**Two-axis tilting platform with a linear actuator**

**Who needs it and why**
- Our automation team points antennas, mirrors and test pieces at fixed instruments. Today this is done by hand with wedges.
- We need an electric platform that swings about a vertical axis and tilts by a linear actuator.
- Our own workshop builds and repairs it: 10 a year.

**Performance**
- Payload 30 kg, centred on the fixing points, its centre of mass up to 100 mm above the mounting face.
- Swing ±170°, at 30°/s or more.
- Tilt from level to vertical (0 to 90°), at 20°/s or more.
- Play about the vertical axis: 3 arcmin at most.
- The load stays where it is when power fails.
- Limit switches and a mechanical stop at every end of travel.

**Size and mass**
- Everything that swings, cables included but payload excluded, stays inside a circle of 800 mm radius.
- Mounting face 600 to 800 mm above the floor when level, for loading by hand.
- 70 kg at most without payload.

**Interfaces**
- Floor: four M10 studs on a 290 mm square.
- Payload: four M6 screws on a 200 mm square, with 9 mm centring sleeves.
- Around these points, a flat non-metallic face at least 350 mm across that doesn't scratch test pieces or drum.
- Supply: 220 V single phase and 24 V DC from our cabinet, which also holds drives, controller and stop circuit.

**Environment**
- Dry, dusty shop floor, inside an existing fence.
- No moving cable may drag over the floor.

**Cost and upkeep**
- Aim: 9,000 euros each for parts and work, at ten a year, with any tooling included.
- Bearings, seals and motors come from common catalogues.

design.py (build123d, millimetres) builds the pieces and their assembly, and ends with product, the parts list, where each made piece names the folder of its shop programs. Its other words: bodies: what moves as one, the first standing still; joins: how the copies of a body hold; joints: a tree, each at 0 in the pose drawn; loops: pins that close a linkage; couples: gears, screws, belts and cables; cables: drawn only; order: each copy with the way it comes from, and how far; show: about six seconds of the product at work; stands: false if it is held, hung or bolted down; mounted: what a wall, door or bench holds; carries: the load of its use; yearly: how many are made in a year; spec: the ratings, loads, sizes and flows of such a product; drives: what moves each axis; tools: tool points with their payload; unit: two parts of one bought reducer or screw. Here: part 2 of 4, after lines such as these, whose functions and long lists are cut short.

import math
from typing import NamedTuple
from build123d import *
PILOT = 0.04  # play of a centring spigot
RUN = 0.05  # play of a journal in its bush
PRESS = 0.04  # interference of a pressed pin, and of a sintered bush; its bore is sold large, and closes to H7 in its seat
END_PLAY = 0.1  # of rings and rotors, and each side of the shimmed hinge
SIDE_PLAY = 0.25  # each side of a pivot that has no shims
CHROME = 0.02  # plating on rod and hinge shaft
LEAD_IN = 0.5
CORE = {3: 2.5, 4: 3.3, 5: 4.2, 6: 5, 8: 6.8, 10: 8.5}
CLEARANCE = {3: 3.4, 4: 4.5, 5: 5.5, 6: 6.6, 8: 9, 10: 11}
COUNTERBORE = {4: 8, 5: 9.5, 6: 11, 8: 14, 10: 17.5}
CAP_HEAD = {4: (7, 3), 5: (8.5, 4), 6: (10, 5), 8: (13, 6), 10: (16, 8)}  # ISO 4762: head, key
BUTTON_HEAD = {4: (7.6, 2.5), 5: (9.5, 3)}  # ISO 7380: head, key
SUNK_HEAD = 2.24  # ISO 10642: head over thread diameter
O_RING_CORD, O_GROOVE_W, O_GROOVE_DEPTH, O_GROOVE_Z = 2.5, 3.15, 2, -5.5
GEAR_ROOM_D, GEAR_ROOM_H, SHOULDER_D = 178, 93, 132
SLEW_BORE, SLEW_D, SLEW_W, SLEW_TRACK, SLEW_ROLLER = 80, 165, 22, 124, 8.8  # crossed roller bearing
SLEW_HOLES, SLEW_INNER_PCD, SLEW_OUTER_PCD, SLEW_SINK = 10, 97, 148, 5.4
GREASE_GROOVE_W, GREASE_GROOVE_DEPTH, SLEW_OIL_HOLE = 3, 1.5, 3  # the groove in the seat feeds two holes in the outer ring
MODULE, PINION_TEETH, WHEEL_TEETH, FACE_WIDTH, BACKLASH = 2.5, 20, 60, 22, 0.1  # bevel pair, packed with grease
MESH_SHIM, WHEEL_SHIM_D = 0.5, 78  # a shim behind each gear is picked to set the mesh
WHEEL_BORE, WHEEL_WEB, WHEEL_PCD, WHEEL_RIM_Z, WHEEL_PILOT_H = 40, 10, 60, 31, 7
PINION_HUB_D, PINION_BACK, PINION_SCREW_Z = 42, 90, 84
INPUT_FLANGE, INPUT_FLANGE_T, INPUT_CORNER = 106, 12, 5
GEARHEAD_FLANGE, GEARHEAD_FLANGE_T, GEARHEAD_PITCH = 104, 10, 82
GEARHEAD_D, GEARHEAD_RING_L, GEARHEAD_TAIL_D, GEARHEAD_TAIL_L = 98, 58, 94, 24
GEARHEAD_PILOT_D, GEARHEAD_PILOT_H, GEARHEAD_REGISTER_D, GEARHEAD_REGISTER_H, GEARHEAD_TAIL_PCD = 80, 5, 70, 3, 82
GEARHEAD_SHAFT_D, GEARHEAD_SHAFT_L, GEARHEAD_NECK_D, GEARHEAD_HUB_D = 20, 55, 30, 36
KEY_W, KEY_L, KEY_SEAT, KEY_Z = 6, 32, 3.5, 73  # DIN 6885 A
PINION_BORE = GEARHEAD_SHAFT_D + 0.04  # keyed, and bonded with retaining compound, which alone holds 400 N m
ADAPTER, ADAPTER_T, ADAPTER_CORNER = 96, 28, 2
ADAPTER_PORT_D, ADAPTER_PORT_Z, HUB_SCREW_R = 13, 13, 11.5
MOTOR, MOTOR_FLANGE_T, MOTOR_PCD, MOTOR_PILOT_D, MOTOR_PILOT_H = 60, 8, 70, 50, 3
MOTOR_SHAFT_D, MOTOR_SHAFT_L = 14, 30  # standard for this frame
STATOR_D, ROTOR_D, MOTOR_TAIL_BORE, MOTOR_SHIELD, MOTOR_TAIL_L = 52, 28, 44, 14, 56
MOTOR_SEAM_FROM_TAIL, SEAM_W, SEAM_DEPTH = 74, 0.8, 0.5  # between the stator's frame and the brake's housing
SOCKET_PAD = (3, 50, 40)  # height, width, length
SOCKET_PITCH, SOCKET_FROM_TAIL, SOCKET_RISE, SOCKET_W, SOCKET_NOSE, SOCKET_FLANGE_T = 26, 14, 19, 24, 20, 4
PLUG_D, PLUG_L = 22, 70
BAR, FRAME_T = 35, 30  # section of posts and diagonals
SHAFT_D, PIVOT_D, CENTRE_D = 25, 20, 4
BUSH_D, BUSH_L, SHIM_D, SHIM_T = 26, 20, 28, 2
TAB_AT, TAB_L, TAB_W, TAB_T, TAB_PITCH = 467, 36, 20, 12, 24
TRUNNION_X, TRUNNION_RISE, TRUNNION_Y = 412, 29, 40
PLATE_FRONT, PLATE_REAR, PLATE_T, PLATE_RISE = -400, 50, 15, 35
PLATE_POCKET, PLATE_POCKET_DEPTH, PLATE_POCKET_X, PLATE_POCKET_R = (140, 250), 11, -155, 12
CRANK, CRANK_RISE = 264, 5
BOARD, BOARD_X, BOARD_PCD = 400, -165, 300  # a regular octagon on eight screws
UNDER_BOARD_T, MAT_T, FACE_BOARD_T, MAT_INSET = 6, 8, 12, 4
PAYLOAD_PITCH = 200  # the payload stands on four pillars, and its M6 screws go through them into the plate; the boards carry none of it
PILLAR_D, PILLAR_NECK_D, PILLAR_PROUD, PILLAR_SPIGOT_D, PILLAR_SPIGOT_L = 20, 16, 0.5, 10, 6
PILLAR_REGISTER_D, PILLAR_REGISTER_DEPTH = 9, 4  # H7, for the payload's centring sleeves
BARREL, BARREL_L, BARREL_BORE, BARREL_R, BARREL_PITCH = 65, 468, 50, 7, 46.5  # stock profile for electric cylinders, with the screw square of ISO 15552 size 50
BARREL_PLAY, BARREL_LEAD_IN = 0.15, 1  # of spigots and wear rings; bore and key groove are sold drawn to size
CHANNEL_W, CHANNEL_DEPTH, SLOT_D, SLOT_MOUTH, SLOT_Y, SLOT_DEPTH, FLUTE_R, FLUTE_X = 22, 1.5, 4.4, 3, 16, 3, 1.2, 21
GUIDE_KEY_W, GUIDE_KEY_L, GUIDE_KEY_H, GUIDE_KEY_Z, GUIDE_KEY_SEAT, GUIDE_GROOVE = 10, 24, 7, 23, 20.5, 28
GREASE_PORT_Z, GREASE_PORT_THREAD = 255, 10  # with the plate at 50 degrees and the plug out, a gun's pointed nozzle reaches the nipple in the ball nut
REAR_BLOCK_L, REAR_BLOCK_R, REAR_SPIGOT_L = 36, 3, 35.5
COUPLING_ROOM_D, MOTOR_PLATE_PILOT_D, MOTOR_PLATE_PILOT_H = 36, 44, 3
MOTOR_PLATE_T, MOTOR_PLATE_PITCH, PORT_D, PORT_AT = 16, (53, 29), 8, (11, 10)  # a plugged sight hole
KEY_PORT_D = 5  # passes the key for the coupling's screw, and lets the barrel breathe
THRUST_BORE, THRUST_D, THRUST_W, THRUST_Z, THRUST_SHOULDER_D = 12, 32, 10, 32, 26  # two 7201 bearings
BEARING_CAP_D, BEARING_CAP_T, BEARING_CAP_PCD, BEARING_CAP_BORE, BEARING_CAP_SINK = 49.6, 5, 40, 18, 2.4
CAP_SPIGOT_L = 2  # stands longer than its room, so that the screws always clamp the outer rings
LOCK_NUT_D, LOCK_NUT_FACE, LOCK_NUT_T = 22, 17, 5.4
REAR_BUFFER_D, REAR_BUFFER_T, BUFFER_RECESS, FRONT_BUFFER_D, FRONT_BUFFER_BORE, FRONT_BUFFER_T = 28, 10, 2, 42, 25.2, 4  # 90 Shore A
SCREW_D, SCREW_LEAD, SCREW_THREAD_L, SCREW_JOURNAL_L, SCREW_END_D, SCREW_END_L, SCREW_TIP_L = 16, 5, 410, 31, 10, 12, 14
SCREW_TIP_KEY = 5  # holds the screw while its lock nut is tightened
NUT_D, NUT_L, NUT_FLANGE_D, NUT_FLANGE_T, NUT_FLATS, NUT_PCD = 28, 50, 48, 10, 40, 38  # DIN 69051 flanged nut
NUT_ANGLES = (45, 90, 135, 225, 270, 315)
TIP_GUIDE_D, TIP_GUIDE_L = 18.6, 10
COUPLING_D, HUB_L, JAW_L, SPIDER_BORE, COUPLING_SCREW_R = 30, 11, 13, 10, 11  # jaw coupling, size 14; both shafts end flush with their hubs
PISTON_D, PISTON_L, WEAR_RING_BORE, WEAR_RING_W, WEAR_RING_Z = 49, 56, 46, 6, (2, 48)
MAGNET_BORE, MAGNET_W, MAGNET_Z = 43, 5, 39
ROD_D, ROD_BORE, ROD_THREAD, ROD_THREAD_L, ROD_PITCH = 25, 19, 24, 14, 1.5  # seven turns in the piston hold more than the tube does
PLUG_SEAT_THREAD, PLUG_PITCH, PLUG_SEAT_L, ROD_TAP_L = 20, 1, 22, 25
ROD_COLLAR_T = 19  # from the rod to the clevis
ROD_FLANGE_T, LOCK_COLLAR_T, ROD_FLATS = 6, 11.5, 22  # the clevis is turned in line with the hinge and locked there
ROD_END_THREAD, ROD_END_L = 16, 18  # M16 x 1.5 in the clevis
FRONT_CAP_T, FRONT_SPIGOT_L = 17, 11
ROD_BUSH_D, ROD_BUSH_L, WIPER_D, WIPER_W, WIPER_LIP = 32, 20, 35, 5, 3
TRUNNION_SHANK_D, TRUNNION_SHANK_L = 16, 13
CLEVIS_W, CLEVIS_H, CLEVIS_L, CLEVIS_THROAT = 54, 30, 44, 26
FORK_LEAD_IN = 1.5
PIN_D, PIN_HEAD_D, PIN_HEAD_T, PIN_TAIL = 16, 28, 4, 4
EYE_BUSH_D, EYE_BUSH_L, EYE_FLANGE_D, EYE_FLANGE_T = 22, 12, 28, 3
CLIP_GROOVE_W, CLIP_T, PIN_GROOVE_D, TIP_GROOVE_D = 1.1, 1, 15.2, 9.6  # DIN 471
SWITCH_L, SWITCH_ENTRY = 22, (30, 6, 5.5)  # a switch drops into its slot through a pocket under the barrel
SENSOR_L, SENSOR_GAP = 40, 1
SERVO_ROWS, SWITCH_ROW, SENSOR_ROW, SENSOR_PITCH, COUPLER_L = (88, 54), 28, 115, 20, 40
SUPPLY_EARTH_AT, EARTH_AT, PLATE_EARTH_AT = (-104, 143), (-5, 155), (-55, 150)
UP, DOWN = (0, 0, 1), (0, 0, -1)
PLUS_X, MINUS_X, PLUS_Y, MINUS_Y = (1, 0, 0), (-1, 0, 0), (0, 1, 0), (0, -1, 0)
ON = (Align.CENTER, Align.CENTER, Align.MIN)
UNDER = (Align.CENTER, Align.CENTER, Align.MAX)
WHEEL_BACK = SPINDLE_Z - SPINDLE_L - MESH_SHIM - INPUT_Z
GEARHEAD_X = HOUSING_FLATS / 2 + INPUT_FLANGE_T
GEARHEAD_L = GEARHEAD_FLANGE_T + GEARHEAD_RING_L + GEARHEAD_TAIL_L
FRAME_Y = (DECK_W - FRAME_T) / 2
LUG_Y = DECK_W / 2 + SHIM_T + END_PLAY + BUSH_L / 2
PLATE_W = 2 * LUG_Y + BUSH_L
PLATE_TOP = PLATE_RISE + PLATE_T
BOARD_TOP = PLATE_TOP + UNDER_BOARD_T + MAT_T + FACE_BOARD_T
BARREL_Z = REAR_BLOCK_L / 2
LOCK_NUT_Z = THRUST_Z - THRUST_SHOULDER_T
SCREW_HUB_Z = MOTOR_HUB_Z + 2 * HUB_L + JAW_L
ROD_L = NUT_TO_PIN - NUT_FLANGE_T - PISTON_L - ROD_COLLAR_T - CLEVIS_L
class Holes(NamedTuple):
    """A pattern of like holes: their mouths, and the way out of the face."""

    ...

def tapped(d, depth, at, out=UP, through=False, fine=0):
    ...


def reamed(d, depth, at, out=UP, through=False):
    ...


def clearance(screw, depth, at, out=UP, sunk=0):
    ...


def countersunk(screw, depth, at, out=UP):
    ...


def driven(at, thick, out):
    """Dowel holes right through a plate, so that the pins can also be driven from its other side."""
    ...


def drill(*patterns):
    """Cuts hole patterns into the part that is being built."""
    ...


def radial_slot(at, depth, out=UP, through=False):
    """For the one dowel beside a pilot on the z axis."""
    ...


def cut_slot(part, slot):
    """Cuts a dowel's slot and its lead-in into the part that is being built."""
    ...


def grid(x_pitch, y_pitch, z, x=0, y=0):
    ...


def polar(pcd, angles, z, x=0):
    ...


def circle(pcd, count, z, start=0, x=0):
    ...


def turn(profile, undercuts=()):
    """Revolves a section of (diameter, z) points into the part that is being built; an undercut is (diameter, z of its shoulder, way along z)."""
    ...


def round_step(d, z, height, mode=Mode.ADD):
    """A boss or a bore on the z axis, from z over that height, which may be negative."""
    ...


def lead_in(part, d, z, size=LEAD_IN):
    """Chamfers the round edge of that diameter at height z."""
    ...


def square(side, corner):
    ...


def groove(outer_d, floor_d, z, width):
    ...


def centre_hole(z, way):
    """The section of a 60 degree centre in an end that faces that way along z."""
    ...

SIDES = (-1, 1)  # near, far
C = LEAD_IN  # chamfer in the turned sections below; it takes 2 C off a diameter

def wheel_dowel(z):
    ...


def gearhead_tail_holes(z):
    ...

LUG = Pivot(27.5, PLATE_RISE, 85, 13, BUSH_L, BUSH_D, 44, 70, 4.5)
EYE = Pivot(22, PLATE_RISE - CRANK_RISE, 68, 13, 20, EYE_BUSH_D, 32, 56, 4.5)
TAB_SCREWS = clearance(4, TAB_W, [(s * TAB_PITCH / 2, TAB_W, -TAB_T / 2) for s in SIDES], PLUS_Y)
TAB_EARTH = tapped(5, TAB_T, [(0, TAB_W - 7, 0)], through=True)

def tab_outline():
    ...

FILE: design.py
def make_earth_tab():
    with BuildPart() as tab:
        extrude(tab_outline(), amount=-TAB_T)
        drill(TAB_SCREWS, TAB_EARTH)
    return tab.part


JOURNAL_D, SHAFT_SHOULDER, SHAFT_END = PIVOT_D - RUN, FRAME_Y - FRAME_T / 2, PLATE_W / 2
SHAFT_JOURNAL_D = JOURNAL_D - 2 * CHROME  # as ground, before it is plated
HALF_SHAFT = [(SHAFT_D, SHAFT_SHOULDER - C), (SHAFT_D - 2 * C, SHAFT_SHOULDER), (SHAFT_JOURNAL_D, SHAFT_SHOULDER), (SHAFT_JOURNAL_D, SHAFT_END - 2 * C),
              (SHAFT_JOURNAL_D - 4 * C, SHAFT_END), *centre_hole(SHAFT_END, 1)]
SHAFT_PROFILE = [(d, -z) for d, z in reversed(HALF_SHAFT)] + HALF_SHAFT
SHAFT_UNDERCUTS = [(SHAFT_JOURNAL_D, s * SHAFT_SHOULDER, s) for s in SIDES]


def make_hinge_shaft():
    with BuildPart() as shaft:
        turn(SHAFT_PROFILE, SHAFT_UNDERCUTS)
    return shaft.part


# ---------------------------------------------------------------- platform; x runs up the plate to the hinge, z out of its face
def board_holes(z):
    return circle(BOARD_PCD, 8, z, start=22.5, x=BOARD_X)


def payload_holes(z):
    return grid(PAYLOAD_PITCH, PAYLOAD_PITCH, z, x=BOARD_X)


def plate_pivots(lug_pitch, eye_pitch, z):
    return grid(lug_pitch, 2 * LUG_Y, z) + [(s * eye_pitch / 2 - CRANK, 0, z) for s in SIDES]


PLATE_SCREWS = clearance(8, PLATE_T, plate_pivots(LUG.screw_pitch, EYE.screw_pitch, PLATE_TOP), sunk=8.5)
PLATE_DOWELS = driven(plate_pivots(LUG.dowel_pitch, EYE.dowel_pitch, PLATE_RISE), PLATE_T, DOWN)
PILLAR_SEAT_Z = PLATE_TOP - PILLAR_SPIGOT_L - 0.5
PAYLOAD_THREADS = tapped(6, PILLAR_SEAT_Z - PLATE_RISE, payload_holes(PILLAR_SEAT_Z), through=True)
PLATE_EARTH = tapped(5, 9, [(*PLATE_EARTH_AT, PLATE_RISE)], DOWN)
PLATE_HOLES = [
    PLATE_SCREWS, PLATE_EARTH, PLATE_DOWELS, PAYLOAD_THREADS,
    tapped(6, PLATE_T, board_holes(PLATE_TOP), through=True),
]


def plate_outline():
    with BuildSketch(Plane.XY.offset(PLATE_RISE)) as outline:
        with Locations((PLATE_FRONT, 0)):
            Rectangle(PLATE_REAR - PLATE_FRONT, PLATE_W, align=(Align.MIN, Align.CENTER))
    return outline.sketch


def plate_pocket():
    with BuildSketch(Plane.XY.offset(PLATE_TOP)) as pocket:
        with Locations((PLATE_POCKET_X, 0)):
            RectangleRounded(*PLATE_POCKET, PLATE_POCKET_R)
    return pocket.sketch


def make_payload_plate():
    with BuildPart() as plate:
        extrude(plate_outline(), amount=PLATE_T)
        extrude(plate_pocket(), amount=-PLATE_POCKET_DEPTH, mode=Mode.SUBTRACT)
        with Locations(*payload_holes(PILLAR_SEAT_Z)):
            Cylinder(PILLAR_SPIGOT_D / 2, PLATE_T, align=ON, mode=Mode.SUBTRACT)
        lead_in(plate, PILLAR_SPIGOT_D, PLATE_TOP)
        drill(*PLATE_HOLES)
    return plate.part


PILLAR_SHOULDER, PILLAR_H = UNDER_BOARD_T + MAT_T, BOARD_TOP - PLATE_TOP + PILLAR_PROUD
PILLAR_PROFILE = [
    (CLEARANCE[6], -PILLAR_SPIGOT_L), (PILLAR_SPIGOT_D - 2 * C, -PILLAR_SPIGOT_L), (PILLAR_SPIGOT_D + PRESS, 2 * C - PILLAR_SPIGOT_L), (PILLAR_SPIGOT_D + PRESS, 0),
    (PILLAR_D, 0), (PILLAR_D, PILLAR_SHOULDER - C), (PILLAR_D - 2 * C, PILLAR_SHOULDER), (PILLAR_NECK_D, PILLAR_SHOULDER), (PILLAR_NECK_D, PILLAR_H - C), (PILLAR_NECK_D - 2 * C, PILLAR_H),
    (PILLAR_REGISTER_D + 2 * C, PILLAR_H), (PILLAR_REGISTER_D, PILLAR_H - C), (PILLAR_REGISTER_D, PILLAR_H - PILLAR_REGISTER_DEPTH), (CLEARANCE[6], PILLAR_H - PILLAR_REGISTER_DEPTH),
]


def make_payload_pillar():
    with BuildPart() as pillar:
        turn(PILLAR_PROFILE)
    return pillar.part


def octagon(inset=0):
    with BuildSketch() as outline:
        with Locations((BOARD_X, 0)):
            RegularPolygon(BOARD / 2 - inset, 8, major_radius=False, rotation=22.5)
    return outline.sketch


def pillar_holes(d, thick):
    return Holes("drill", d + 0.5, thick, payload_holes(thick))


# The mat lies between the boards to deaden them; the eight screws hold only boards and mat.
BOARD_SCREWS = countersunk(6, FACE_BOARD_T, board_holes(FACE_BOARD_T))
UNDER_BOARD_HOLES, MAT_HOLES = [[clearance(6, thick, board_holes(thick)), pillar_holes(PILLAR_D, thick)] for thick in (UNDER_BOARD_T, MAT_T)]
FACE_BOARD_HOLES = [BOARD_SCREWS, pillar_holes(PILLAR_NECK_D, FACE_BOARD_T)]


def make_under_board():
    with BuildPart() as board:
        extrude(octagon(), amount=UNDER_BOARD_T)
        drill(*UNDER_BOARD_HOLES)
    return board.part


def make_damping_mat():
    with BuildPart() as mat:
        extrude(octagon(MAT_INSET), amount=MAT_T)
        drill(*MAT_HOLES)
    return mat.part


def make_face_board():
    with BuildPart() as board:
        extrude(octagon(), amount=FACE_BOARD_T)
        drill(*FACE_BOARD_HOLES)
    return board.part


# ---------------------------------------------------------------- electric cylinder
def tie_holes(z):
    return grid(BARREL_PITCH, BARREL_PITCH, z)


SLOT_X = BARREL / 2 - SLOT_DEPTH
GREASE_PORT = tapped(GREASE_PORT_THREAD, 7, [(BARREL / 2 - CHANNEL_DEPTH, 0, GREASE_PORT_Z - BARREL_Z)], PLUS_X, through=True, fine=1)
BARREL_HOLES = [tapped(6, 19, tie_holes(0), DOWN), tapped(6, 19, tie_holes(BARREL_L)), GREASE_PORT]


def barrel_section():
    with BuildSketch() as section:
        RectangleRounded(BARREL, BARREL, BARREL_R)
        Circle(BARREL_BORE / 2, mode=Mode.SUBTRACT)
        Rectangle(GUIDE_GROOVE, GUIDE_KEY_W + BARREL_PLAY, align=(Align.MAX, Align.CENTER), mode=Mode.SUBTRACT)
        with Locations((BARREL / 2, 0)):
            RectangleRounded(2 * CHANNEL_DEPTH, CHANNEL_W, 1, mode=Mode.SUBTRACT)
        with GridLocations(2 * SLOT_X, 2 * SLOT_Y, 2, 2):  # C-slots for 4 mm round cylinder switches
            Circle(SLOT_D / 2, mode=Mode.SUBTRACT)
        with GridLocations(BARREL, 2 * SLOT_Y, 2, 2):
            Rectangle(2 * SLOT_DEPTH, SLOT_MOUTH, mode=Mode.SUBTRACT)
        with GridLocations(2 * FLUTE_X, BARREL, 2, 2):
            Circle(FLUTE_R, mode=Mode.SUBTRACT)
        with GridLocations(BARREL_PITCH, BARREL_PITCH, 2, 2):
            Circle(CORE[6] / 2, mode=Mode.SUBTRACT)
    return section.sketch


def switch_entry(side):
    with BuildSketch(Plane(origin=(-BARREL / 2, side * SLOT_Y, BARREL_L / 2), x_dir=UP, z_dir=MINUS_X)) as outline:
        SlotOverall(*SWITCH_ENTRY[:2])
    return outline.sketch


def make_barrel():
    with BuildPart() as barrel:
        extrude(barrel_section(), amount=BARREL_L)
        for side in SIDES:
            extrude(switch_entry(side), amount=-SWITCH_ENTRY[2], mode=Mode.SUBTRACT)
        with Locations(Plane(origin=(0, 0, 0), z_dir=DOWN), Plane.XY.offset(BARREL_L)):
            Cone(BARREL_BORE / 2 - BARREL_LEAD_IN, BARREL_BORE / 2 + BARREL_LEAD_IN, 2 * BARREL_LEAD_IN, align=UNDER, mode=Mode.SUBTRACT)
        drill(*BARREL_HOLES)
    return barrel.part


END_BAR_D = 90  # the square end blocks are milled from round bar
BARREL_SPIGOT_D = BARREL_BORE - BARREL_PLAY
REAR_NOSE = BARREL_Z + REAR_SPIGOT_L
REAR_BLOCK_PROFILE = [
    (MOTOR_PLATE_PILOT_D + 2 * C, -BARREL_Z), (END_BAR_D, -BARREL_Z), (END_BAR_D, BARREL_Z), (BARREL_SPIGOT_D, BARREL_Z),
    (BARREL_SPIGOT_D, REAR_NOSE - 2 * C), (BARREL_SPIGOT_D - 2 * C, REAR_NOSE), (THRUST_D + 2 * C, REAR_NOSE), (THRUST_D, REAR_NOSE - C),
    (THRUST_D, THRUST_Z), (THRUST_SHOULDER_D, THRUST_Z), (THRUST_SHOULDER_D, LOCK_NUT_Z), (COUPLING_ROOM_D, LOCK_NUT_Z),
    (COUPLING_ROOM_D, MOTOR_PLATE_PILOT_H + C - BARREL_Z), (MOTOR_PLATE_PILOT_D, MOTOR_PLATE_PILOT_H + C - BARREL_Z), (MOTOR_PLATE_PILOT_D, C - BARREL_Z),
]
REAR_BLOCK_SCREWS = clearance(6, REAR_BLOCK_L, tie_holes(-BARREL_Z), DOWN, sunk=7)
REAR_BLOCK_HOLES = [
    REAR_BLOCK_SCREWS,
    tapped(4, 11, grid(*MOTOR_PLATE_PITCH, -BARREL_Z), DOWN),
    tapped(4, 11, circle(BEARING_CAP_PCD, 4, REAR_NOSE)),
    *[reamed(TRUNNION_SHANK_D, 18, [(0, s * BARREL / 2, 0)], (0, s, 0), through=True) for s in SIDES],
    Holes("drill", KEY_PORT_D, 24, [(-BARREL / 2, COUPLING_SCREW_R, SCREW_HUB_Z - HUB_L / 2)], MINUS_X),
]


def make_rear_block():
    with BuildPart() as block:
        turn(REAR_BLOCK_PROFILE)
        extrude(square(BARREL, REAR_BLOCK_R), amount=REAR_NOSE, both=True, mode=Mode.INTERSECT)
        drill(*REAR_BLOCK_HOLES)
    return block.part


MOTOR_PLATE_SCREWS = clearance(4, MOTOR_PLATE_T, grid(*MOTOR_PLATE_PITCH, 0), DOWN, sunk=5)
MOTOR_PLATE_PORT = Holes("ream", PORT_D, 24, [(PORT_AT[0], -BARREL / 2, PORT_AT[1])], MINUS_Y)
MOTOR_PLATE_HOLES = [MOTOR_PLATE_SCREWS, tapped(5, MOTOR_PLATE_T, circle(MOTOR_PCD, 4, 0, start=45), DOWN, through=True), MOTOR_PLATE_PORT]


def make_motor_plate():
    with BuildPart() as plate:
        extrude(square(BARREL, REAR_BLOCK_R), amount=MOTOR_PLATE_T)
        round_step(MOTOR_PLATE_PILOT_D - PILOT, MOTOR_PLATE_T, MOTOR_PLATE_PILOT_H)
        round_step(COUPLING_ROOM_D, 0, MOTOR_PLATE_T + MOTOR_PLATE_PILOT_H, Mode.SUBTRACT)
        round_step(MOTOR_PILOT_D, 0, MOTOR_PILOT_H + C, Mode.SUBTRACT)
        lead_in(plate, MOTOR_PILOT_D, 0)
        lead_in(plate, MOTOR_PLATE_PILOT_D - PILOT, MOTOR_PLATE_T + MOTOR_PLATE_PILOT_H)
        drill(*MOTOR_PLATE_HOLES)
    return plate.part


BEARING_CAP_PROFILE = [
    (THRUST_SHOULDER_D, -CAP_SPIGOT_L), (THRUST_D - 2 * PILOT - 2 * C, -CAP_SPIGOT_L), (THRUST_D - 2 * PILOT, C - CAP_SPIGOT_L), (THRUST_D - 2 * PILOT, 0),
    (BEARING_CAP_D, 0), (BEARING_CAP_D, BEARING_CAP_T), (REAR_BUFFER_D + 0.2, BEARING_CAP_T), (REAR_BUFFER_D + 0.2, BEARING_CAP_T - BUFFER_RECESS),
    (BEARING_CAP_BORE, BEARING_CAP_T - BUFFER_RECESS), (BEARING_CAP_BORE, 0), (THRUST_SHOULDER_D, 0),
]
BEARING_CAP_SCREWS = clearance(4, BEARING_CAP_T, circle(BEARING_CAP_PCD, 4, BEARING_CAP_T), sunk=BEARING_CAP_SINK)  # sunk, so that the buffer can give 5 mm


def make_bearing_cap():
    with BuildPart() as cap:
        turn(BEARING_CAP_PROFILE)
        drill(BEARING_CAP_SCREWS)
    return cap.part


FRONT_CAP_PROFILE = [
    (ROD_BUSH_D + 2 * C, -FRONT_SPIGOT_L), (BARREL_SPIGOT_D - 2 * C, -FRONT_SPIGOT_L), (BARREL_SPIGOT_D, 2 * C - FRONT_SPIGOT_L), (BARREL_SPIGOT_D, 0),
    (END_BAR_D, 0), (END_BAR_D, FRONT_CAP_T), (WIPER_D + 2 * C, FRONT_CAP_T), (WIPER_D, FRONT_CAP_T - C), (WIPER_D, FRONT_CAP_T - WIPER_W),
    (ROD_D + 1, FRONT_CAP_T - WIPER_W), (ROD_D + 1, ROD_BUSH_L - FRONT_SPIGOT_L), (ROD_BUSH_D, ROD_BUSH_L - FRONT_SPIGOT_L), (ROD_BUSH_D, C - FRONT_SPIGOT_L),
]
FRONT_CAP_SCREWS = clearance(6, FRONT_CAP_T, tie_holes(FRONT_CAP_T), sunk=6.5)


def make_front_cap():
    with BuildPart() as cap:
        turn(FRONT_CAP_PROFILE)
        extrude(square(BARREL, BARREL_R), amount=FRONT_CAP_T, both=True, mode=Mode.INTERSECT)
        drill(FRONT_CAP_SCREWS)
    return cap.part


PISTON_GROOVES = [(WEAR_RING_BORE, WEAR_RING_Z[0], WEAR_RING_W), (MAGNET_BORE, MAGNET_Z, MAGNET_W), (WEAR_RING_BORE, WEAR_RING_Z[1], WEAR_RING_W)]
NUT_SEAT_L = NUT_L - NUT_FLANGE_T + 1
PISTON_PROFILE = [
    (NUT_D + 2 * C, 0), (PISTON_D - 2 * C, 0), (PISTON_D, C), *[p for g in PISTON_GROOVES for p in groove(PISTON_D, *g)], (PISTON_D, PISTON_L - C), (PISTON_D - 2 * C, PISTON_L),
    (ROD_THREAD, PISTON_L), (ROD_THREAD, NUT_SEAT_L), (NUT_D, NUT_SEAT_L), (NUT_D, C),
]
PISTON_HOLES = tapped(5, 12, polar(NUT_PCD, NUT_ANGLES, 0), DOWN)


def guide_key_outline(under):
    with BuildSketch(Plane(origin=(-GUIDE_KEY_SEAT, 0, GUIDE_KEY_Z), x_dir=UP, z_dir=MINUS_X)) as outline:
        SlotOverall(GUIDE_KEY_L - under, GUIDE_KEY_W - under)
    return outline.sketch


def make_piston():
    with BuildPart() as piston:
        turn(PISTON_PROFILE)
        extrude(guide_key_outline(RUN + PRESS), amount=GUIDE_KEY_H, mode=Mode.SUBTRACT)
        drill(PISTON_HOLES)
    return piston.part


def make_guide_key():
    with BuildPart() as key:
        extrude(guide_key_outline(RUN), amount=GUIDE_KEY_H)
    return key.part


ROD_OD, ROD_RELIEF = ROD_D - RUN - 2 * CHROME, (ROD_THREAD - 2.2, -3, 3)
ROD_PROFILE = [
    (ROD_BORE, -ROD_THREAD_L), (ROD_THREAD - 4 * C, -ROD_THREAD_L), (ROD_THREAD, 2 * C - ROD_THREAD_L), *groove(ROD_THREAD, *ROD_RELIEF)[:3], (ROD_OD, 0),
    (ROD_OD, ROD_L - 2 * C), (ROD_OD - C, ROD_L), (PLUG_SEAT_THREAD, ROD_L), (PLUG_SEAT_THREAD, ROD_L - ROD_TAP_L), (ROD_BORE, ROD_L - ROD_TAP_L),
]


def make_rod():
    with BuildPart() as rod:
        turn(ROD_PROFILE)
    return rod.part


ROD_END_TOP, COLLAR_D = ROD_COLLAR_T + ROD_END_L, ROD_D - C
ROD_END_RELIEFS = [(PLUG_SEAT_THREAD - 1.6, -2, 2), (ROD_END_THREAD - 2.3, ROD_FLANGE_T, 3)]
ROD_END_PROFILE = [
    (0, -PLUG_SEAT_L), (PLUG_SEAT_THREAD - 3 * C, -PLUG_SEAT_L), (PLUG_SEAT_THREAD, 1.5 * C - PLUG_SEAT_L), *groove(PLUG_SEAT_THREAD, *ROD_END_RELIEFS[0])[:3],
    (COLLAR_D, 0), (COLLAR_D, ROD_FLANGE_T), *groove(ROD_END_THREAD, *ROD_END_RELIEFS[1])[1:],
    (ROD_END_THREAD, ROD_END_TOP - 2 * C), (ROD_END_THREAD - 4 * C, ROD_END_TOP), (0, ROD_END_TOP),
]


def make_rod_end():
    with BuildPart() as end:
        turn(ROD_END_PROFILE)
        Box(ROD_FLATS, ROD_D, 2 * ROD_END_TOP, mode=Mode.INTERSECT)
    return end.part


LOCK_COLLAR_PROFILE = [
    (ROD_END_THREAD, 0), (COLLAR_D - 2 * C, 0), (COLLAR_D, C), (COLLAR_D, LOCK_COLLAR_T - C), (COLLAR_D - 2 * C, LOCK_COLLAR_T), (ROD_END_THREAD, LOCK_COLLAR_T),
]


def make_lock_collar():
    with BuildPart() as collar:
        turn(LOCK_COLLAR_PROFILE)
        Box(ROD_FLATS, ROD_D, LOCK_COLLAR_T, align=ON, mode=Mode.INTERSECT)
    return collar.part


TIP_GUIDE_PROFILE = [
    (SCREW_END_D, 0), (TIP_GUIDE_D - 2 * C, 0), (TIP_GUIDE_D, C), (TIP_GUIDE_D, TIP_GUIDE_L - 2 * C), (TIP_GUIDE_D - 4 * C, TIP_GUIDE_L), (SCREW_END_D, TIP_GUIDE_L),
]


def make_tip_guide():
    with BuildPart() as guide:
        turn(TIP_GUIDE_PROFILE)
    return guide.part


def ring(outer_d, bore, height):
    with BuildPart() as part:
        Cylinder(outer_d / 2, height, align=ON)
        Hole(bore / 2)
    return part.part


def make_rear_buffer():
    return ring(REAR_BUFFER_D, BEARING_CAP_BORE, REAR_BUFFER_T)


def make_front_buffer():
    return ring(FRONT_BUFFER_D, FRONT_BUFFER_BORE, FRONT_BUFFER_T)


COLLAR_L = TRUNNION_Y - SIDE_PLAY - BARREL / 2
TRUNNION_END, SHANK_D = TRUNNION_Y + BUSH_L - BARREL / 2, TRUNNION_SHANK_D + PRESS
TRUNNION_PROFILE = [
    *reversed(centre_hole(-TRUNNION_SHANK_L, -1)), (SHANK_D - 2 * C, -TRUNNION_SHANK_L), (SHANK_D, 2 * C - TRUNNION_SHANK_L), (SHANK_D, 0), (BUSH_D - 1, 0), (BUSH_D - 1, COLLAR_L),
    (JOURNAL_D, COLLAR_L), (JOURNAL_D, TRUNNION_END - 2 * C), (JOURNAL_D - 4 * C, TRUNNION_END), *centre_hole(TRUNNION_END, 1),
]
TRUNNION_UNDERCUTS = [(SHANK_D, 0, -1), (JOURNAL_D, COLLAR_L, 1)]


def make_trunnion_pin():
    with BuildPart() as pin:
        turn(TRUNNION_PROFILE, TRUNNION_UNDERCUTS)
    return pin.part


FORK_W = EYE.thick + 2 * (EYE_FLANGE_T + SIDE_PLAY)
CLEVIS_THREAD = tapped(ROD_END_THREAD, CLEVIS_L - CLEVIS_THROAT, [(0, 0, -CLEVIS_L)], DOWN, through=True, fine=ROD_PITCH)
CLEVIS_BORE = reamed(PIN_D, CLEVIS_W, [(0, -CLEVIS_W / 2, 0)], MINUS_Y, through=True)


def clevis_outline():
    with BuildSketch(Plane.XZ) as outline:
        Circle(CLEVIS_H / 2)
        Rectangle(CLEVIS_H, CLEVIS_L, align=(Align.CENTER, Align.MAX))
    return outline.sketch


def make_clevis():
    with BuildPart() as clevis:
        extrude(clevis_outline(), amount=CLEVIS_W / 2, both=True)
        with Locations((0, 0, -CLEVIS_THROAT)):
            Box(CLEVIS_H, FORK_W, CLEVIS_L, align=ON, mode=Mode.SUBTRACT)
        with BuildSketch(Plane.YZ):
            with Locations((0, CLEVIS_H / 2)):
                Trapezoid(FORK_W + 2 * FORK_LEAD_IN, 2 * FORK_LEAD_IN, 45, align=(Align.CENTER, Align.MIN), rotation=180)
        extrude(amount=CLEVIS_H / 2, both=True, mode=Mode.SUBTRACT)
        drill(CLEVIS_THREAD, CLEVIS_BORE)
    return clevis.part


PIN_END, PIN_OD = CLEVIS_W + PIN_TAIL, PIN_D - RUN
PIN_GROOVE, PIN_UNDERCUT = (PIN_GROOVE_D, CLEVIS_W + SIDE_PLAY, CLIP_GROOVE_W), (PIN_OD, 0, 1)
PIN_PROFILE = [
    (0, -PIN_HEAD_T), (PIN_HEAD_D - 2 * C, -PIN_HEAD_T), (PIN_HEAD_D, C - PIN_HEAD_T), (PIN_HEAD_D, 0), (PIN_OD, 0), *groove(PIN_OD, *PIN_GROOVE),
    (PIN_OD, PIN_END - 2 * C), (PIN_OD - 4 * C, PIN_END), (0, PIN_END),
]


def make_clevis_pin():
    with BuildPart() as pin:
        turn(PIN_PROFILE, [PIN_UNDERCUT])
    return pin.part


# ---------------------------------------------------------------- bought: fasteners, bearings, seals
def hex_socket(key, z, depth):
    with BuildSketch(Plane.XY.offset(z)) as socket:
        RegularPolygon(key / 2, 6, major_radius=False)
    extrude(socket.sketch, amount=-depth, mode=Mode.SUBTRACT)


def make_cap_screw(d, length):
    head, key = CAP_HEAD[d]
    with BuildPart() as screw:
        turn([(0, -length), (d - 2 * C, -length), (d, C - length), (d, 0), (head, 0), (head, 0.9 * d), (head - 0.2 * d, d), (0, d)])
        hex_socket(key, d, 0.55 * d)
    return screw.part


def make_button_screw(d, length):
    (head, key), height = BUTTON_HEAD[d], 0.55 * d
    with BuildPart() as screw:
        turn([(0, -length), (d - 2 * C, -length), (d, C - length), (d, 0), (head, 0), (head, 0.15 * height), (0.9 * head, 0.4 * height), (1.25 * key, height), (0, height)])
        hex_socket(key, height, 0.3 * d)
    return screw.part


def make_sunk_screw(d, length):
    with BuildPart() as screw:
        turn([(0, -length), (d - 2 * C, -length), (d, C - length), (d, (1 - SUNK_HEAD) * d / 2), (SUNK_HEAD * d, 0), (0, 0)])
        hex_socket(2 * d / 3, 0, 0.44 * d)
    return screw.part


def make_set_screw(d, length):
    with BuildPart() as screw:
        turn([(0, -length), (d - 2 * C, -length), (d, C - length), (d, 0), (0, 0)])
        hex_socket(d / 2, 0, d / 2)
    return screw.part


def make_threaded_rod(d, length):
    with BuildPart() as rod:
        turn([(0, -length), (d, -length), (d, -2 * C), (d - 4 * C, 0), (0, 0)])
    return rod.part


def make_nut(d, flats, height):
    with BuildPart() as nut:
        with BuildSketch():
            RegularPolygon(flats / 2, 6, major_radius=False)
        extrude(amount=height)
        Hole(d / 2)
    return nut.part


def make_bearing_nut():
    """Its narrow face, on z = 0, bears on the inner ring only; a spring ring in its back grips the thread."""
    with BuildPart() as nut:
        turn([(THRUST_BORE, 0), (LOCK_NUT_FACE, 0), (LOCK_NUT_D, -1.4), (LOCK_NUT_D, -LOCK_NUT_T), (THRUST_BORE, -LOCK_NUT_T)])
        with PolarLocations(LOCK_NUT_D / 2, 4):
            Box(4, 3, LOCK_NUT_T, align=UNDER, mode=Mode.SUBTRACT)
    return nut.part


def make_dowel(d, length):
    with BuildPart() as dowel:
        Cylinder(d / 2, length, align=ON)
        chamfer(dowel.edges().filter_by(GeomType.CIRCLE), d / 10)
    return dowel.part

def make_bush(bore, outer_d, length):
    with BuildPart() as bush:
        Cylinder((outer_d + PRESS) / 2, length, align=ON)
        Hole(bore / 2)
        chamfer(bush.edges().filter_by(GeomType.CIRCLE), LEAD_IN)
    return bush.part


def make_eye_bush():
    end, seat = EYE_FLANGE_T - EYE_BUSH_L, EYE_BUSH_D + PRESS
    with BuildPart() as bush:
        turn([(PIN_D, end), (seat - 2 * C, end), (seat, end + C), (seat, 0), (EYE_FLANGE_D, 0), (EYE_FLANGE_D, EYE_FLANGE_T - C), (EYE_FLANGE_D - 2 * C, EYE_FLANGE_T),
              (PIN_D + 2 * C, EYE_FLANGE_T), (PIN_D, EYE_FLANGE_T - C)])
    return bush.part


def make_circlip(groove_d, width, lug):
    r = groove_d / 2
    with BuildPart() as clip:
        with BuildSketch():
            with Locations((0, 0.2 * width)):
                Circle(r + 0.8 * width)
            Rectangle(2.6 * lug, r + lug, align=(Align.CENTER, Align.MAX))
            Circle(r + lug, mode=Mode.INTERSECT)
            Circle(r, mode=Mode.SUBTRACT)
            Rectangle(0.7 * lug, 2 * groove_d, align=(Align.CENTER, Align.MAX), mode=Mode.SUBTRACT)
            with Locations(*[(s * 0.8 * lug, -r - 0.3 * lug) for s in SIDES]):
                Circle(0.2 * lug, mode=Mode.SUBTRACT)
        extrude(amount=CLIP_T)
    return clip.part


KEYWAY = Plane(origin=(GEARHEAD_SHAFT_D / 2 - KEY_SEAT, 0, KEY_Z - GEARHEAD_X), x_dir=UP, z_dir=PLUS_X)


def make_key():
    with BuildPart() as key:
        with BuildSketch():
            SlotOverall(KEY_L, KEY_W)
        extrude(amount=KEY_W)
        chamfer(key.faces().sort_by(Axis.Z)[0].edges() + key.faces().sort_by(Axis.Z)[-1].edges(), 0.3)
    return key.part


def make_o_ring(bore):
    with BuildPart() as o_ring:
        Torus((bore + O_RING_CORD) / 2, O_RING_CORD / 2)
    return o_ring.part


def make_lip_seal(bore, outer_d, width):
    """Its closed side lies on z = 0; the open side, with the spring, faces the grease at +z."""
    case = [(0.93, 0), (1, 0.1), (1, 0.9), (0.93, 1), (0.76, 1), (0.72, 0.95), (0.72, 0.28)]
    lip = [(0.3, 0.28), (0.25, 0.42), (0.3, 0.56), (0.3, 0.76), (0.36, 0.8), (0.36, 0.88), (0.3, 0.95), (0.23, 0.95), (0, 0.72), (0.205, 0.28), (0.22, 0)]
    with BuildPart() as seal:
        turn([(bore + across * (outer_d - bore), along * width) for across, along in case] + [(bore + 2 * across * width, along * width) for across, along in lip])
        with Locations((0, 0, 0.66 * width)):
            Torus(bore / 2 + 0.34 * width, 0.07 * width)
    return seal.part


def make_wiper():
    """Its case ends flush with the cap, on z = 0, and its lip scrapes the rod outside."""
    with BuildPart() as wiper:
        turn([(ROD_D + 2, -WIPER_W), (WIPER_D - 2 * C, -WIPER_W), (WIPER_D, C - WIPER_W), (WIPER_D, 0), (ROD_D + 5, 0), (ROD_D + 1, WIPER_LIP),
              (ROD_OD, WIPER_LIP), (ROD_OD, WIPER_LIP - 1), (ROD_D + 2, 0)])
    return wiper.part


def make_split_ring(bore, outer_d, width):
    with BuildPart() as band:
        Cylinder(outer_d / 2, width, align=ON)
        Hole(bore / 2)
        Box(outer_d, 1.5, width, align=(Align.MIN, Align.CENTER, Align.MIN), mode=Mode.SUBTRACT)
    return band.part


SLEW_VEE = SLEW_ROLLER * 0.707
SLEW_SCREWS = Holes("drill", CLEARANCE[5], SLEW_W, circle(SLEW_OUTER_PCD, SLEW_HOLES, SLEW_W), head_d=COUNTERBORE[5], head_depth=SLEW_SINK)
SLEW_THREADS = tapped(5, SLEW_W, circle(SLEW_INNER_PCD, SLEW_HOLES, SLEW_W), through=True)


def make_slew_outer_ring():
    d, mid = SLEW_TRACK + 0.5, SLEW_W / 2
    with BuildPart() as outer:
        turn([(d, 0), (SLEW_D - 2, 0), (SLEW_D, 1), (SLEW_D, SLEW_W - 1), (SLEW_D - 2, SLEW_W), (d, SLEW_W), (d, mid + SLEW_VEE), (d + 2 * SLEW_VEE, mid), (d, mid - SLEW_VEE)])
        drill(SLEW_SCREWS)
        with Locations(Pos(0, 0, mid) * Rot(0, 0, 180 / SLEW_HOLES) * Rot(0, 90, 0)):  # lubrication holes, between the screws
            Cylinder(SLEW_OIL_HOLE / 2, SLEW_D + 1, mode=Mode.SUBTRACT)
    return outer.part


def make_slew_inner_ring():
    d, mid = SLEW_TRACK - 0.5, SLEW_W / 2
    with BuildPart() as inner:
        turn([(SLEW_BORE + 2, 0), (d, 0), (d, mid - SLEW_VEE), (SLEW_TRACK, mid - SLEW_VEE), (SLEW_TRACK + 2 * SLEW_VEE, mid), (SLEW_TRACK, mid + SLEW_VEE),
              (d, mid + SLEW_VEE), (d, SLEW_W), (SLEW_BORE + 2, SLEW_W), (SLEW_BORE, SLEW_W - 1), (SLEW_BORE, 1)])
        drill(SLEW_THREADS)
    return inner.part


THRUST_TRACK, THRUST_BALL = (THRUST_BORE + THRUST_D) / 2, 5.6


def make_thrust_outer_ring():
    with BuildPart() as outer:
        Cylinder(THRUST_D / 2, THRUST_W, align=ON)
        Hole(THRUST_TRACK / 2 + 1.5)
        with Locations((0, 0, THRUST_W / 2)):
            Torus(THRUST_TRACK / 2, THRUST_BALL / 2 + RUN, mode=Mode.SUBTRACT)
    return outer.part


def make_thrust_inner_ring():
    with BuildPart() as inner:
        Cylinder(THRUST_TRACK / 2 - 1.5, THRUST_W, align=ON)
        Hole(THRUST_BORE / 2)
        with Locations((0, 0, THRUST_W / 2)):
            Torus(THRUST_TRACK / 2, THRUST_BALL / 2)
    return inner.part


# ---------------------------------------------------------------- bought: gears, gearhead, ball screw, coupling
CONE_DISTANCE = MODULE * math.hypot(PINION_TEETH, WHEEL_TEETH) / 2
TOE = 1 - FACE_WIDTH / CONE_DISTANCE
PINION_CONE = math.atan2(PINION_TEETH, WHEEL_TEETH)
WHEEL_CONE = math.pi / 2 - PINION_CONE


def on_back_cone(cone, height, scale=1):
    """Diameter and z of a point so high above a bevel gear's pitch cone; the apex is the origin."""
    return (2 * scale * (CONE_DISTANCE * math.sin(cone) + height * math.cos(cone)), scale * (CONE_DISTANCE * math.cos(cone) - height * math.sin(cone)))


def cut_bevel_teeth(teeth, cone, start):
    """Cuts 20 degree straight teeth; the first gap lies at that angle."""
    pitch_r = CONE_DISTANCE * math.tan(cone)  # of the equivalent spur gear
    base_r = pitch_r * math.cos(math.radians(20))

    def flank(height):
        r = pitch_r + height
        roll = [math.acos(min(base_r / at, 1)) for at in (r, pitch_r)]
        half = (math.pi * MODULE + BACKLASH) / 4 / pitch_r + (math.tan(roll[0]) - roll[0]) - (math.tan(roll[1]) - roll[1])
        return r * math.cos(half) - pitch_r, r * math.sin(half)

    root, low, *face = [flank(k * MODULE) for k in (-1.25, -0.62, -0.3, 0, 0.4, 0.8, 1.3)]
    along = Vector(math.sin(cone), 0, math.cos(cone))
    sections = []
    for scale in (TOE - 0.03, 1.03):
        with BuildSketch(Plane(origin=along * CONE_DISTANCE * scale, x_dir=(along.Z, 0, -along.X), z_dir=along)) as gap:
            with BuildLine():
                near, far = [[(x * scale, s * y * scale) for x, y in (root, low, *face)] for s in SIDES]
                Spline(*near[1:])
                Line(near[-1], far[-1])
                Spline(*far[:0:-1])
                Polyline(far[1], far[0], near[0], near[1])
            make_face()
        sections.append(gap.sketch)
    cutter = loft(sections, ruled=True, mode=Mode.PRIVATE)
    with PolarLocations(0, teeth, start_angle=start):
        add(cutter, mode=Mode.SUBTRACT)


WHEEL_SCREWS = clearance(8, WHEEL_WEB, circle(WHEEL_PCD, 6, WHEEL_BACK - WHEEL_WEB), DOWN)
WHEEL_SLOT = radial_slot(*wheel_dowel(WHEEL_BACK), WHEEL_WEB, through=True)  # the web is bored, drilled and slotted to order


def make_bevel_wheel():
    toe, web = on_back_cone(WHEEL_CONE, -2.2 * MODULE, TOE), WHEEL_BACK - WHEEL_WEB
    with BuildPart() as wheel:
        turn([(WHEEL_BORE, web), (SLEW_BORE, web), toe, on_back_cone(WHEEL_CONE, MODULE, TOE), on_back_cone(WHEEL_CONE, MODULE), on_back_cone(WHEEL_CONE, -2.4 * MODULE),
              (SHOULDER_D - 6, WHEEL_RIM_Z), (SLEW_BORE + 16, WHEEL_BACK), (WHEEL_BORE + 2 * C, WHEEL_BACK), (WHEEL_BORE, WHEEL_BACK - C)])
        cut_bevel_teeth(WHEEL_TEETH, WHEEL_CONE, 0)
        drill(WHEEL_SCREWS)
        cut_slot(wheel, WHEEL_SLOT)
    return wheel.part


KEY_TOP = GEARHEAD_SHAFT_D / 2 - KEY_SEAT + KEY_W
PINION_SET_SCREW = tapped(6, PINION_HUB_D / 2 - KEY_TOP, [(PINION_HUB_D / 2, 0, PINION_SCREW_Z)], PLUS_X, through=True)


def make_bevel_pinion():
    toe, heel = on_back_cone(PINION_CONE, -1.6 * MODULE, TOE), on_back_cone(PINION_CONE, -1.6 * MODULE)
    with BuildPart() as pinion:
        turn([(PINION_BORE, toe[1]), toe, on_back_cone(PINION_CONE, MODULE, TOE), on_back_cone(PINION_CONE, MODULE), heel, (PINION_HUB_D, heel[1]),
              (PINION_HUB_D, PINION_BACK), (PINION_BORE + 2 * C, PINION_BACK), (PINION_BORE, PINION_BACK - C)])
        cut_bevel_teeth(PINION_TEETH, PINION_CONE, 180 / PINION_TEETH)
        Box(KEY_TOP + 0.3, KEY_W, PINION_BACK, align=(Align.MIN, Align.CENTER, Align.MIN), mode=Mode.SUBTRACT)
        drill(PINION_SET_SCREW)
    return pinion.part


GEARHEAD_SCREWS = clearance(6, GEARHEAD_FLANGE_T, grid(GEARHEAD_PITCH, GEARHEAD_PITCH, GEARHEAD_FLANGE_T))
GEARHEAD_THREADS = tapped(5, 12, gearhead_tail_holes(GEARHEAD_L))
RING_END, CARRIER_END = GEARHEAD_FLANGE_T + GEARHEAD_RING_L, 44


def make_gearhead_flange():
    with BuildPart() as flange:
        extrude(square(GEARHEAD_FLANGE, INPUT_CORNER), amount=GEARHEAD_FLANGE_T)
        round_step(GEARHEAD_PILOT_D - PILOT, 0, -GEARHEAD_PILOT_H)
        lead_in(flange, GEARHEAD_PILOT_D - PILOT, -GEARHEAD_PILOT_H)
        Hole((GEARHEAD_NECK_D + RUN) / 2)
        drill(GEARHEAD_SCREWS)
    return flange.part


def make_gearhead_ring():
    with BuildPart() as body:
        round_step(GEARHEAD_D, GEARHEAD_FLANGE_T, GEARHEAD_RING_L)
        Hole(GEARHEAD_PILOT_D / 2)
    return body.part


def make_gearhead_tail():
    with BuildPart() as tail:
        round_step(GEARHEAD_TAIL_D, RING_END, GEARHEAD_TAIL_L)
        round_step(GEARHEAD_REGISTER_D - PILOT, GEARHEAD_L, GEARHEAD_REGISTER_H)
        lead_in(tail, GEARHEAD_REGISTER_D - PILOT, GEARHEAD_L + GEARHEAD_REGISTER_H)
        Hole((GEARHEAD_HUB_D + RUN) / 2)
        drill(GEARHEAD_THREADS)
    return tail.part


def make_gearhead_output():
    shoulder, carrier = PINION_BACK + MESH_SHIM - GEARHEAD_X, GEARHEAD_PILOT_D - 2
    with BuildPart() as shaft:
        turn([(0, -GEARHEAD_SHAFT_L), (GEARHEAD_SHAFT_D - 2 * C, -GEARHEAD_SHAFT_L), (GEARHEAD_SHAFT_D, C - GEARHEAD_SHAFT_L), (GEARHEAD_SHAFT_D, shoulder),
              (GEARHEAD_NECK_D, shoulder), (GEARHEAD_NECK_D, GEARHEAD_FLANGE_T + END_PLAY), (carrier, GEARHEAD_FLANGE_T + END_PLAY), (carrier, CARRIER_END), (0, CARRIER_END)])
        with BuildSketch(KEYWAY):
            SlotOverall(KEY_L, KEY_W)
        extrude(amount=KEY_W, mode=Mode.SUBTRACT)
    return shaft.part


def clamp_holes(screw, offset, z, seat, side):
    """A clamp screw across a slit hub: its head's room, its clearance hole and its thread."""
    return [
        Holes("drill", CLEARANCE[screw], 20, [(offset, side * 20, z)], (0, side, 0), head_d=CAP_HEAD[screw][0] + 0.5, head_depth=20 - seat),
        Holes("tap", screw, 16, [(offset, 0, z)], (0, side, 0), head_d=screw),
    ]


GEARHEAD_CLAMP = clamp_holes(5, HUB_SCREW_R, GEARHEAD_L + ADAPTER_PORT_Z, 5, 1)


def make_gearhead_input():
    end, floor = GEARHEAD_L + ADAPTER_T - 6, GEARHEAD_L + ADAPTER_T - MOTOR_SHAFT_L - 1
    with BuildPart() as hub:
        turn([(0, CARRIER_END + END_PLAY), (GEARHEAD_HUB_D + 10, CARRIER_END + END_PLAY), (GEARHEAD_HUB_D + 10, RING_END - END_PLAY), (GEARHEAD_HUB_D, RING_END - END_PLAY),
              (GEARHEAD_HUB_D, end), (MOTOR_SHAFT_D + 2 * C, end), (MOTOR_SHAFT_D, end - C), (MOTOR_SHAFT_D, floor), (0, floor)])
        with Locations((0, 0, end)):
            Box(GEARHEAD_HUB_D, 1.5, 18, align=(Align.MIN, Align.CENTER, Align.MAX), mode=Mode.SUBTRACT)
        drill(*GEARHEAD_CLAMP)
    return hub.part


def make_ball_screw():
    tail, tip = -SCREW_JOURNAL_L - SCREW_END_L, SCREW_THREAD_L + SCREW_TIP_L
    with BuildPart() as screw:
        turn([(0, tail), (SCREW_END_D - 2 * C, tail), (SCREW_END_D, tail + C), (SCREW_END_D, -SCREW_JOURNAL_L), (THRUST_BORE - 2 * C, -SCREW_JOURNAL_L), (THRUST_BORE, C - SCREW_JOURNAL_L),
              (THRUST_BORE, 0), (SCREW_D, 0), (SCREW_D, SCREW_THREAD_L), (SCREW_END_D, SCREW_THREAD_L), *groove(SCREW_END_D, TIP_GROOVE_D, SCREW_THREAD_L + TIP_GUIDE_L, CLIP_GROOVE_W),
              (SCREW_END_D, tip - C), (SCREW_END_D - 2 * C, tip), (0, tip)])
        hex_socket(SCREW_TIP_KEY, tip, 6)
    return screw.part


NUT_SCREWS = clearance(5, NUT_FLANGE_T, polar(NUT_PCD, NUT_ANGLES, 0), DOWN)
NUT_OIL_HOLE = tapped(6, 7, [(NUT_FLATS / 2, 0, NUT_FLANGE_T / 2)], PLUS_X, through=True)


def make_ball_nut():
    with BuildPart() as nut:
        Cylinder(NUT_FLANGE_D / 2, NUT_FLANGE_T, align=ON)
        Box(NUT_FLATS, NUT_FLANGE_D, NUT_FLANGE_T, align=ON, mode=Mode.INTERSECT)
        Cylinder((NUT_D - PILOT) / 2, NUT_L, align=ON)
        lead_in(nut, NUT_D - PILOT, NUT_L)
        Hole(SCREW_D / 2)
        drill(NUT_SCREWS, NUT_OIL_HOLE, Holes("drill", 3, NUT_FLATS / 2, NUT_OIL_HOLE.at, PLUS_X))
    return nut.part


HUB_CLAMP = clamp_holes(4, COUPLING_SCREW_R, HUB_L / 2, 4, -1)
JAW_ANGLE, JAW_BORE = 50, 18.5


def sectors(count, angle, start, z, height):
    with BuildSketch(Plane.XY.offset(z)) as lobes:
        with PolarLocations(0, count, start_angle=start):
            Polygon((0, 0), *[(COUPLING_D, s * COUPLING_D * math.tan(math.radians(angle / 2))) for s in SIDES], align=None)
        Circle(COUPLING_D / 2, mode=Mode.INTERSECT)
        Circle(JAW_BORE / 2 if count == 2 else MOTOR_SHAFT_D / 2 + 1, mode=Mode.SUBTRACT)
    extrude(lobes.sketch, amount=height)


def make_coupling_hub(bore):
    with BuildPart() as hub:
        Cylinder(COUPLING_D / 2, HUB_L, align=ON)
        sectors(2, JAW_ANGLE, 90, HUB_L, JAW_L - 1.5)
        Hole(bore / 2)
        lead_in(hub, bore, 0)
        Box(COUPLING_D, 1.5, HUB_L, align=(Align.MIN, Align.CENTER, Align.MIN), mode=Mode.SUBTRACT)
        drill(*HUB_CLAMP)
    return hub.part


def make_spider():
    with BuildPart() as spider:
        Cylinder(JAW_BORE / 2 - 0.2, JAW_L, align=ON)
        sectors(4, 90 - JAW_ANGLE, 45, 0, JAW_L)
        Hole(SPIDER_BORE / 2)
    return spider.part


# ---------------------------------------------------------------- bought: motors, sensors, plugs
MOTOR_SCREWS = clearance(5, MOTOR_FLANGE_T, circle(MOTOR_PCD, 4, -MOTOR_FLANGE_T, start=45), DOWN)
FLUTE_CORNER = MOTOR_PCD / math.sqrt(8) - 5


def motor_sockets(length):
    return tapped(12, 8 + SOCKET_PAD[0], [(-MOTOR / 2 - SOCKET_PAD[0], s * SOCKET_PITCH / 2, SOCKET_FROM_TAIL - length) for s in SIDES], MINUS_X, through=True, fine=1)


def motor_flutes():
    """They pass the flange screws."""
    with BuildSketch() as flutes:
        with PolarLocations(0, 4):
            with Locations((FLUTE_CORNER, FLUTE_CORNER)):
                RectangleRounded(MOTOR, MOTOR, 5, align=(Align.MIN, Align.MIN))
    return flutes.sketch


def make_motor_case(length):
    stack_end = MOTOR_TAIL_L - length
    with BuildPart() as case:
        extrude(square(MOTOR, 4), amount=-length)
        chamfer(case.faces().sort_by(Axis.Z)[0].edges(), 2)
        extrude(Pos(0, 0, -MOTOR_FLANGE_T) * motor_flutes(), amount=-length, mode=Mode.SUBTRACT)
        with BuildSketch(Plane.XY.offset(MOTOR_SEAM_FROM_TAIL - length)):
            add(motor_flutes())
            offset(amount=SEAM_DEPTH)
            add(square(MOTOR + 2, 4) - square(MOTOR - 2 * SEAM_DEPTH, 4))
        extrude(amount=SEAM_W, mode=Mode.SUBTRACT)
        with BuildSketch(Plane.YZ.offset(-MOTOR / 2)):
            with Locations((0, 2 - length)):
                RectangleRounded(*SOCKET_PAD[1:], 3, align=(Align.CENTER, Align.MIN))
        extrude(amount=-SOCKET_PAD[0])
        round_step(MOTOR_PILOT_D - PILOT, 0, MOTOR_PILOT_H)
        lead_in(case, MOTOR_PILOT_D - PILOT, MOTOR_PILOT_H)
        round_step(MOTOR_SHAFT_D + RUN, MOTOR_PILOT_H, stack_end - 2 * MOTOR_PILOT_H, Mode.SUBTRACT)
        round_step(STATOR_D, -MOTOR_SHIELD, stack_end + MOTOR_SHIELD + 6, Mode.SUBTRACT)
        round_step(MOTOR_TAIL_BORE, stack_end, 3 - MOTOR_TAIL_L, Mode.SUBTRACT)
        drill(MOTOR_SCREWS, motor_sockets(length))
    return case.part


def make_motor_stator(length):
    """Laminations with the winding's heads at both ends."""
    front, back, bore = -MOTOR_SHIELD - 1, MOTOR_TAIL_L + 7 - length, ROTOR_D + 1
    with BuildPart() as stator:
        turn([(bore + 3, front), (STATOR_D - 5, front), (STATOR_D - 5, front - 9), (STATOR_D, front - 9), (STATOR_D, back + 9), (STATOR_D - 5, back + 9),
              (STATOR_D - 5, back), (bore + 3, back), (bore + 3, back + 9), (bore, back + 9), (bore, front - 9), (bore + 3, front - 9)])
    return stator.part


def make_motor_rotor(length):
    front, back, end = -MOTOR_SHIELD - END_PLAY, MOTOR_TAIL_L + 6 + END_PLAY - length, 12 - length
    with BuildPart() as rotor:
        turn([(0, MOTOR_SHAFT_L), (MOTOR_SHAFT_D - 2 * C, MOTOR_SHAFT_L), (MOTOR_SHAFT_D, MOTOR_SHAFT_L - C), (MOTOR_SHAFT_D, front), (18, front), (18, front - 10), (ROTOR_D, front - 10),
              (ROTOR_D, back + 10), (18, back + 10), (18, back), (MOTOR_SHAFT_D, back), (MOTOR_SHAFT_D, end + 16), (8, end + 16), (8, end), (0, end)])
    return rotor.part


def make_motor_brake():
    return ring(MOTOR_TAIL_BORE, MOTOR_SHAFT_D + 0.4, 26)


def make_motor_encoder():
    with BuildPart() as encoder:  # flange, disc housing and circuit board
        turn([(8.4, 0), (MOTOR_TAIL_BORE - 4, 0), (MOTOR_TAIL_BORE - 4, -4), (34, -4), (34, -19), (38, -19), (38, -21), (0, -21), (0, -19), (8.4, -19)])
        round_step(MOTOR_SHAFT_D + 1, 0, -3, Mode.SUBTRACT)
    return encoder.part


def make_motor_socket(thread):
    """An angled socket that swivels on its flange: its stub points to -z, its nose to +x."""
    with BuildPart() as socket:
        with Locations((0, 0, SOCKET_RISE)):
            Box(SOCKET_W, SOCKET_W, SOCKET_W)
        fillet(socket.edges().filter_by(lambda e: e.center().Z > SOCKET_RISE - 1), 5)
        extrude(square(SOCKET_W, 3), amount=SOCKET_FLANGE_T)
        round_step(SOCKET_W - 2, 0, SOCKET_RISE)
        round_step(12, 0, -5)
        with Locations(Plane(origin=(0, 0, SOCKET_RISE), z_dir=PLUS_X)):
            Cylinder(PLUG_D / 2 - 1, SOCKET_NOSE, align=ON)
            Cylinder(thread / 2, SOCKET_NOSE + 10, align=ON)
    return socket.part


def make_motor_plug(thread):
    with BuildPart() as plug:
        turn([(thread, 0), (PLUG_D, 0), (PLUG_D + 1, 1), (PLUG_D + 1, 15), (PLUG_D - 3, 16), (PLUG_D - 3, 20), (PLUG_D, 21), (PLUG_D, PLUG_L - 19), (PLUG_D - 2, PLUG_L - 18),
              (PLUG_D, PLUG_L - 17), (PLUG_D, PLUG_L - 3), (PLUG_D - 6, PLUG_L), (0, PLUG_L), (0, 11), (thread, 11)])
        with PolarLocations(PLUG_D / 2 + 2.5, 10):  # grip of the coupling nut
            with Locations((0, 0, 3)):
                Cylinder(3, 10, align=ON, mode=Mode.SUBTRACT)
    return plug.part


def make_coupler(thread, body_d, keys=(0,)):
    """A bulkhead socket: the machine's cable enters from +z, the cabinet's plug from -z."""
    with BuildPart() as coupler:
        turn([(thread - 4, -16), (thread - 2 * C, -16), (thread, C - 16), (thread, 0), (body_d, 0), (body_d, COUPLER_L - 6), (body_d - 4, COUPLER_L), (0, COUPLER_L), (0, -6), (thread - 4, -6)])
        with Locations(*[Rot(0, 0, angle) * Pos(thread / 2 - 2, 0, -16) for angle in keys]):
            Box(1.6, 1.2, 10, align=ON)
    return coupler.part


def make_proximity_sensor():
    with BuildPart() as sensor:
        turn([(0, 0), (7, 0), (8, -C), (8, 6 - SENSOR_L), (5, 5 - SENSOR_L), (5, -SENSOR_L), (0, -SENSOR_L)])
    return sensor.part


def make_cylinder_switch():
    with BuildPart() as switch:
        Cylinder((SLOT_D - RUN) / 2, SWITCH_L)
        Box(SLOT_DEPTH, SLOT_MOUTH - 0.2, SWITCH_L, align=(Align.MAX, Align.CENTER, Align.CENTER))
    return switch.part


def make_grease_nipple():
    with BuildPart() as nipple:
        turn([(0, -5.5), (4.8, -5.5), (6, -4.9), (6, 3), (4.9, 4.4), (4.9, 5.8), (6.5, 6.8), (6.5, 7.9), (3.2, 10.5), (2, 10.5), (2, 9.5), (0, 9.5)])
        with BuildSketch():
            RegularPolygon(3.5, 6, major_radius=False, rotation=30)
        extrude(amount=3)
        with Locations((0, 0, 9.6)):
            Sphere(0.9)  # the ball that closes it
        round_step(2.5, 3, -8.5, Mode.SUBTRACT)
    return nipple.part
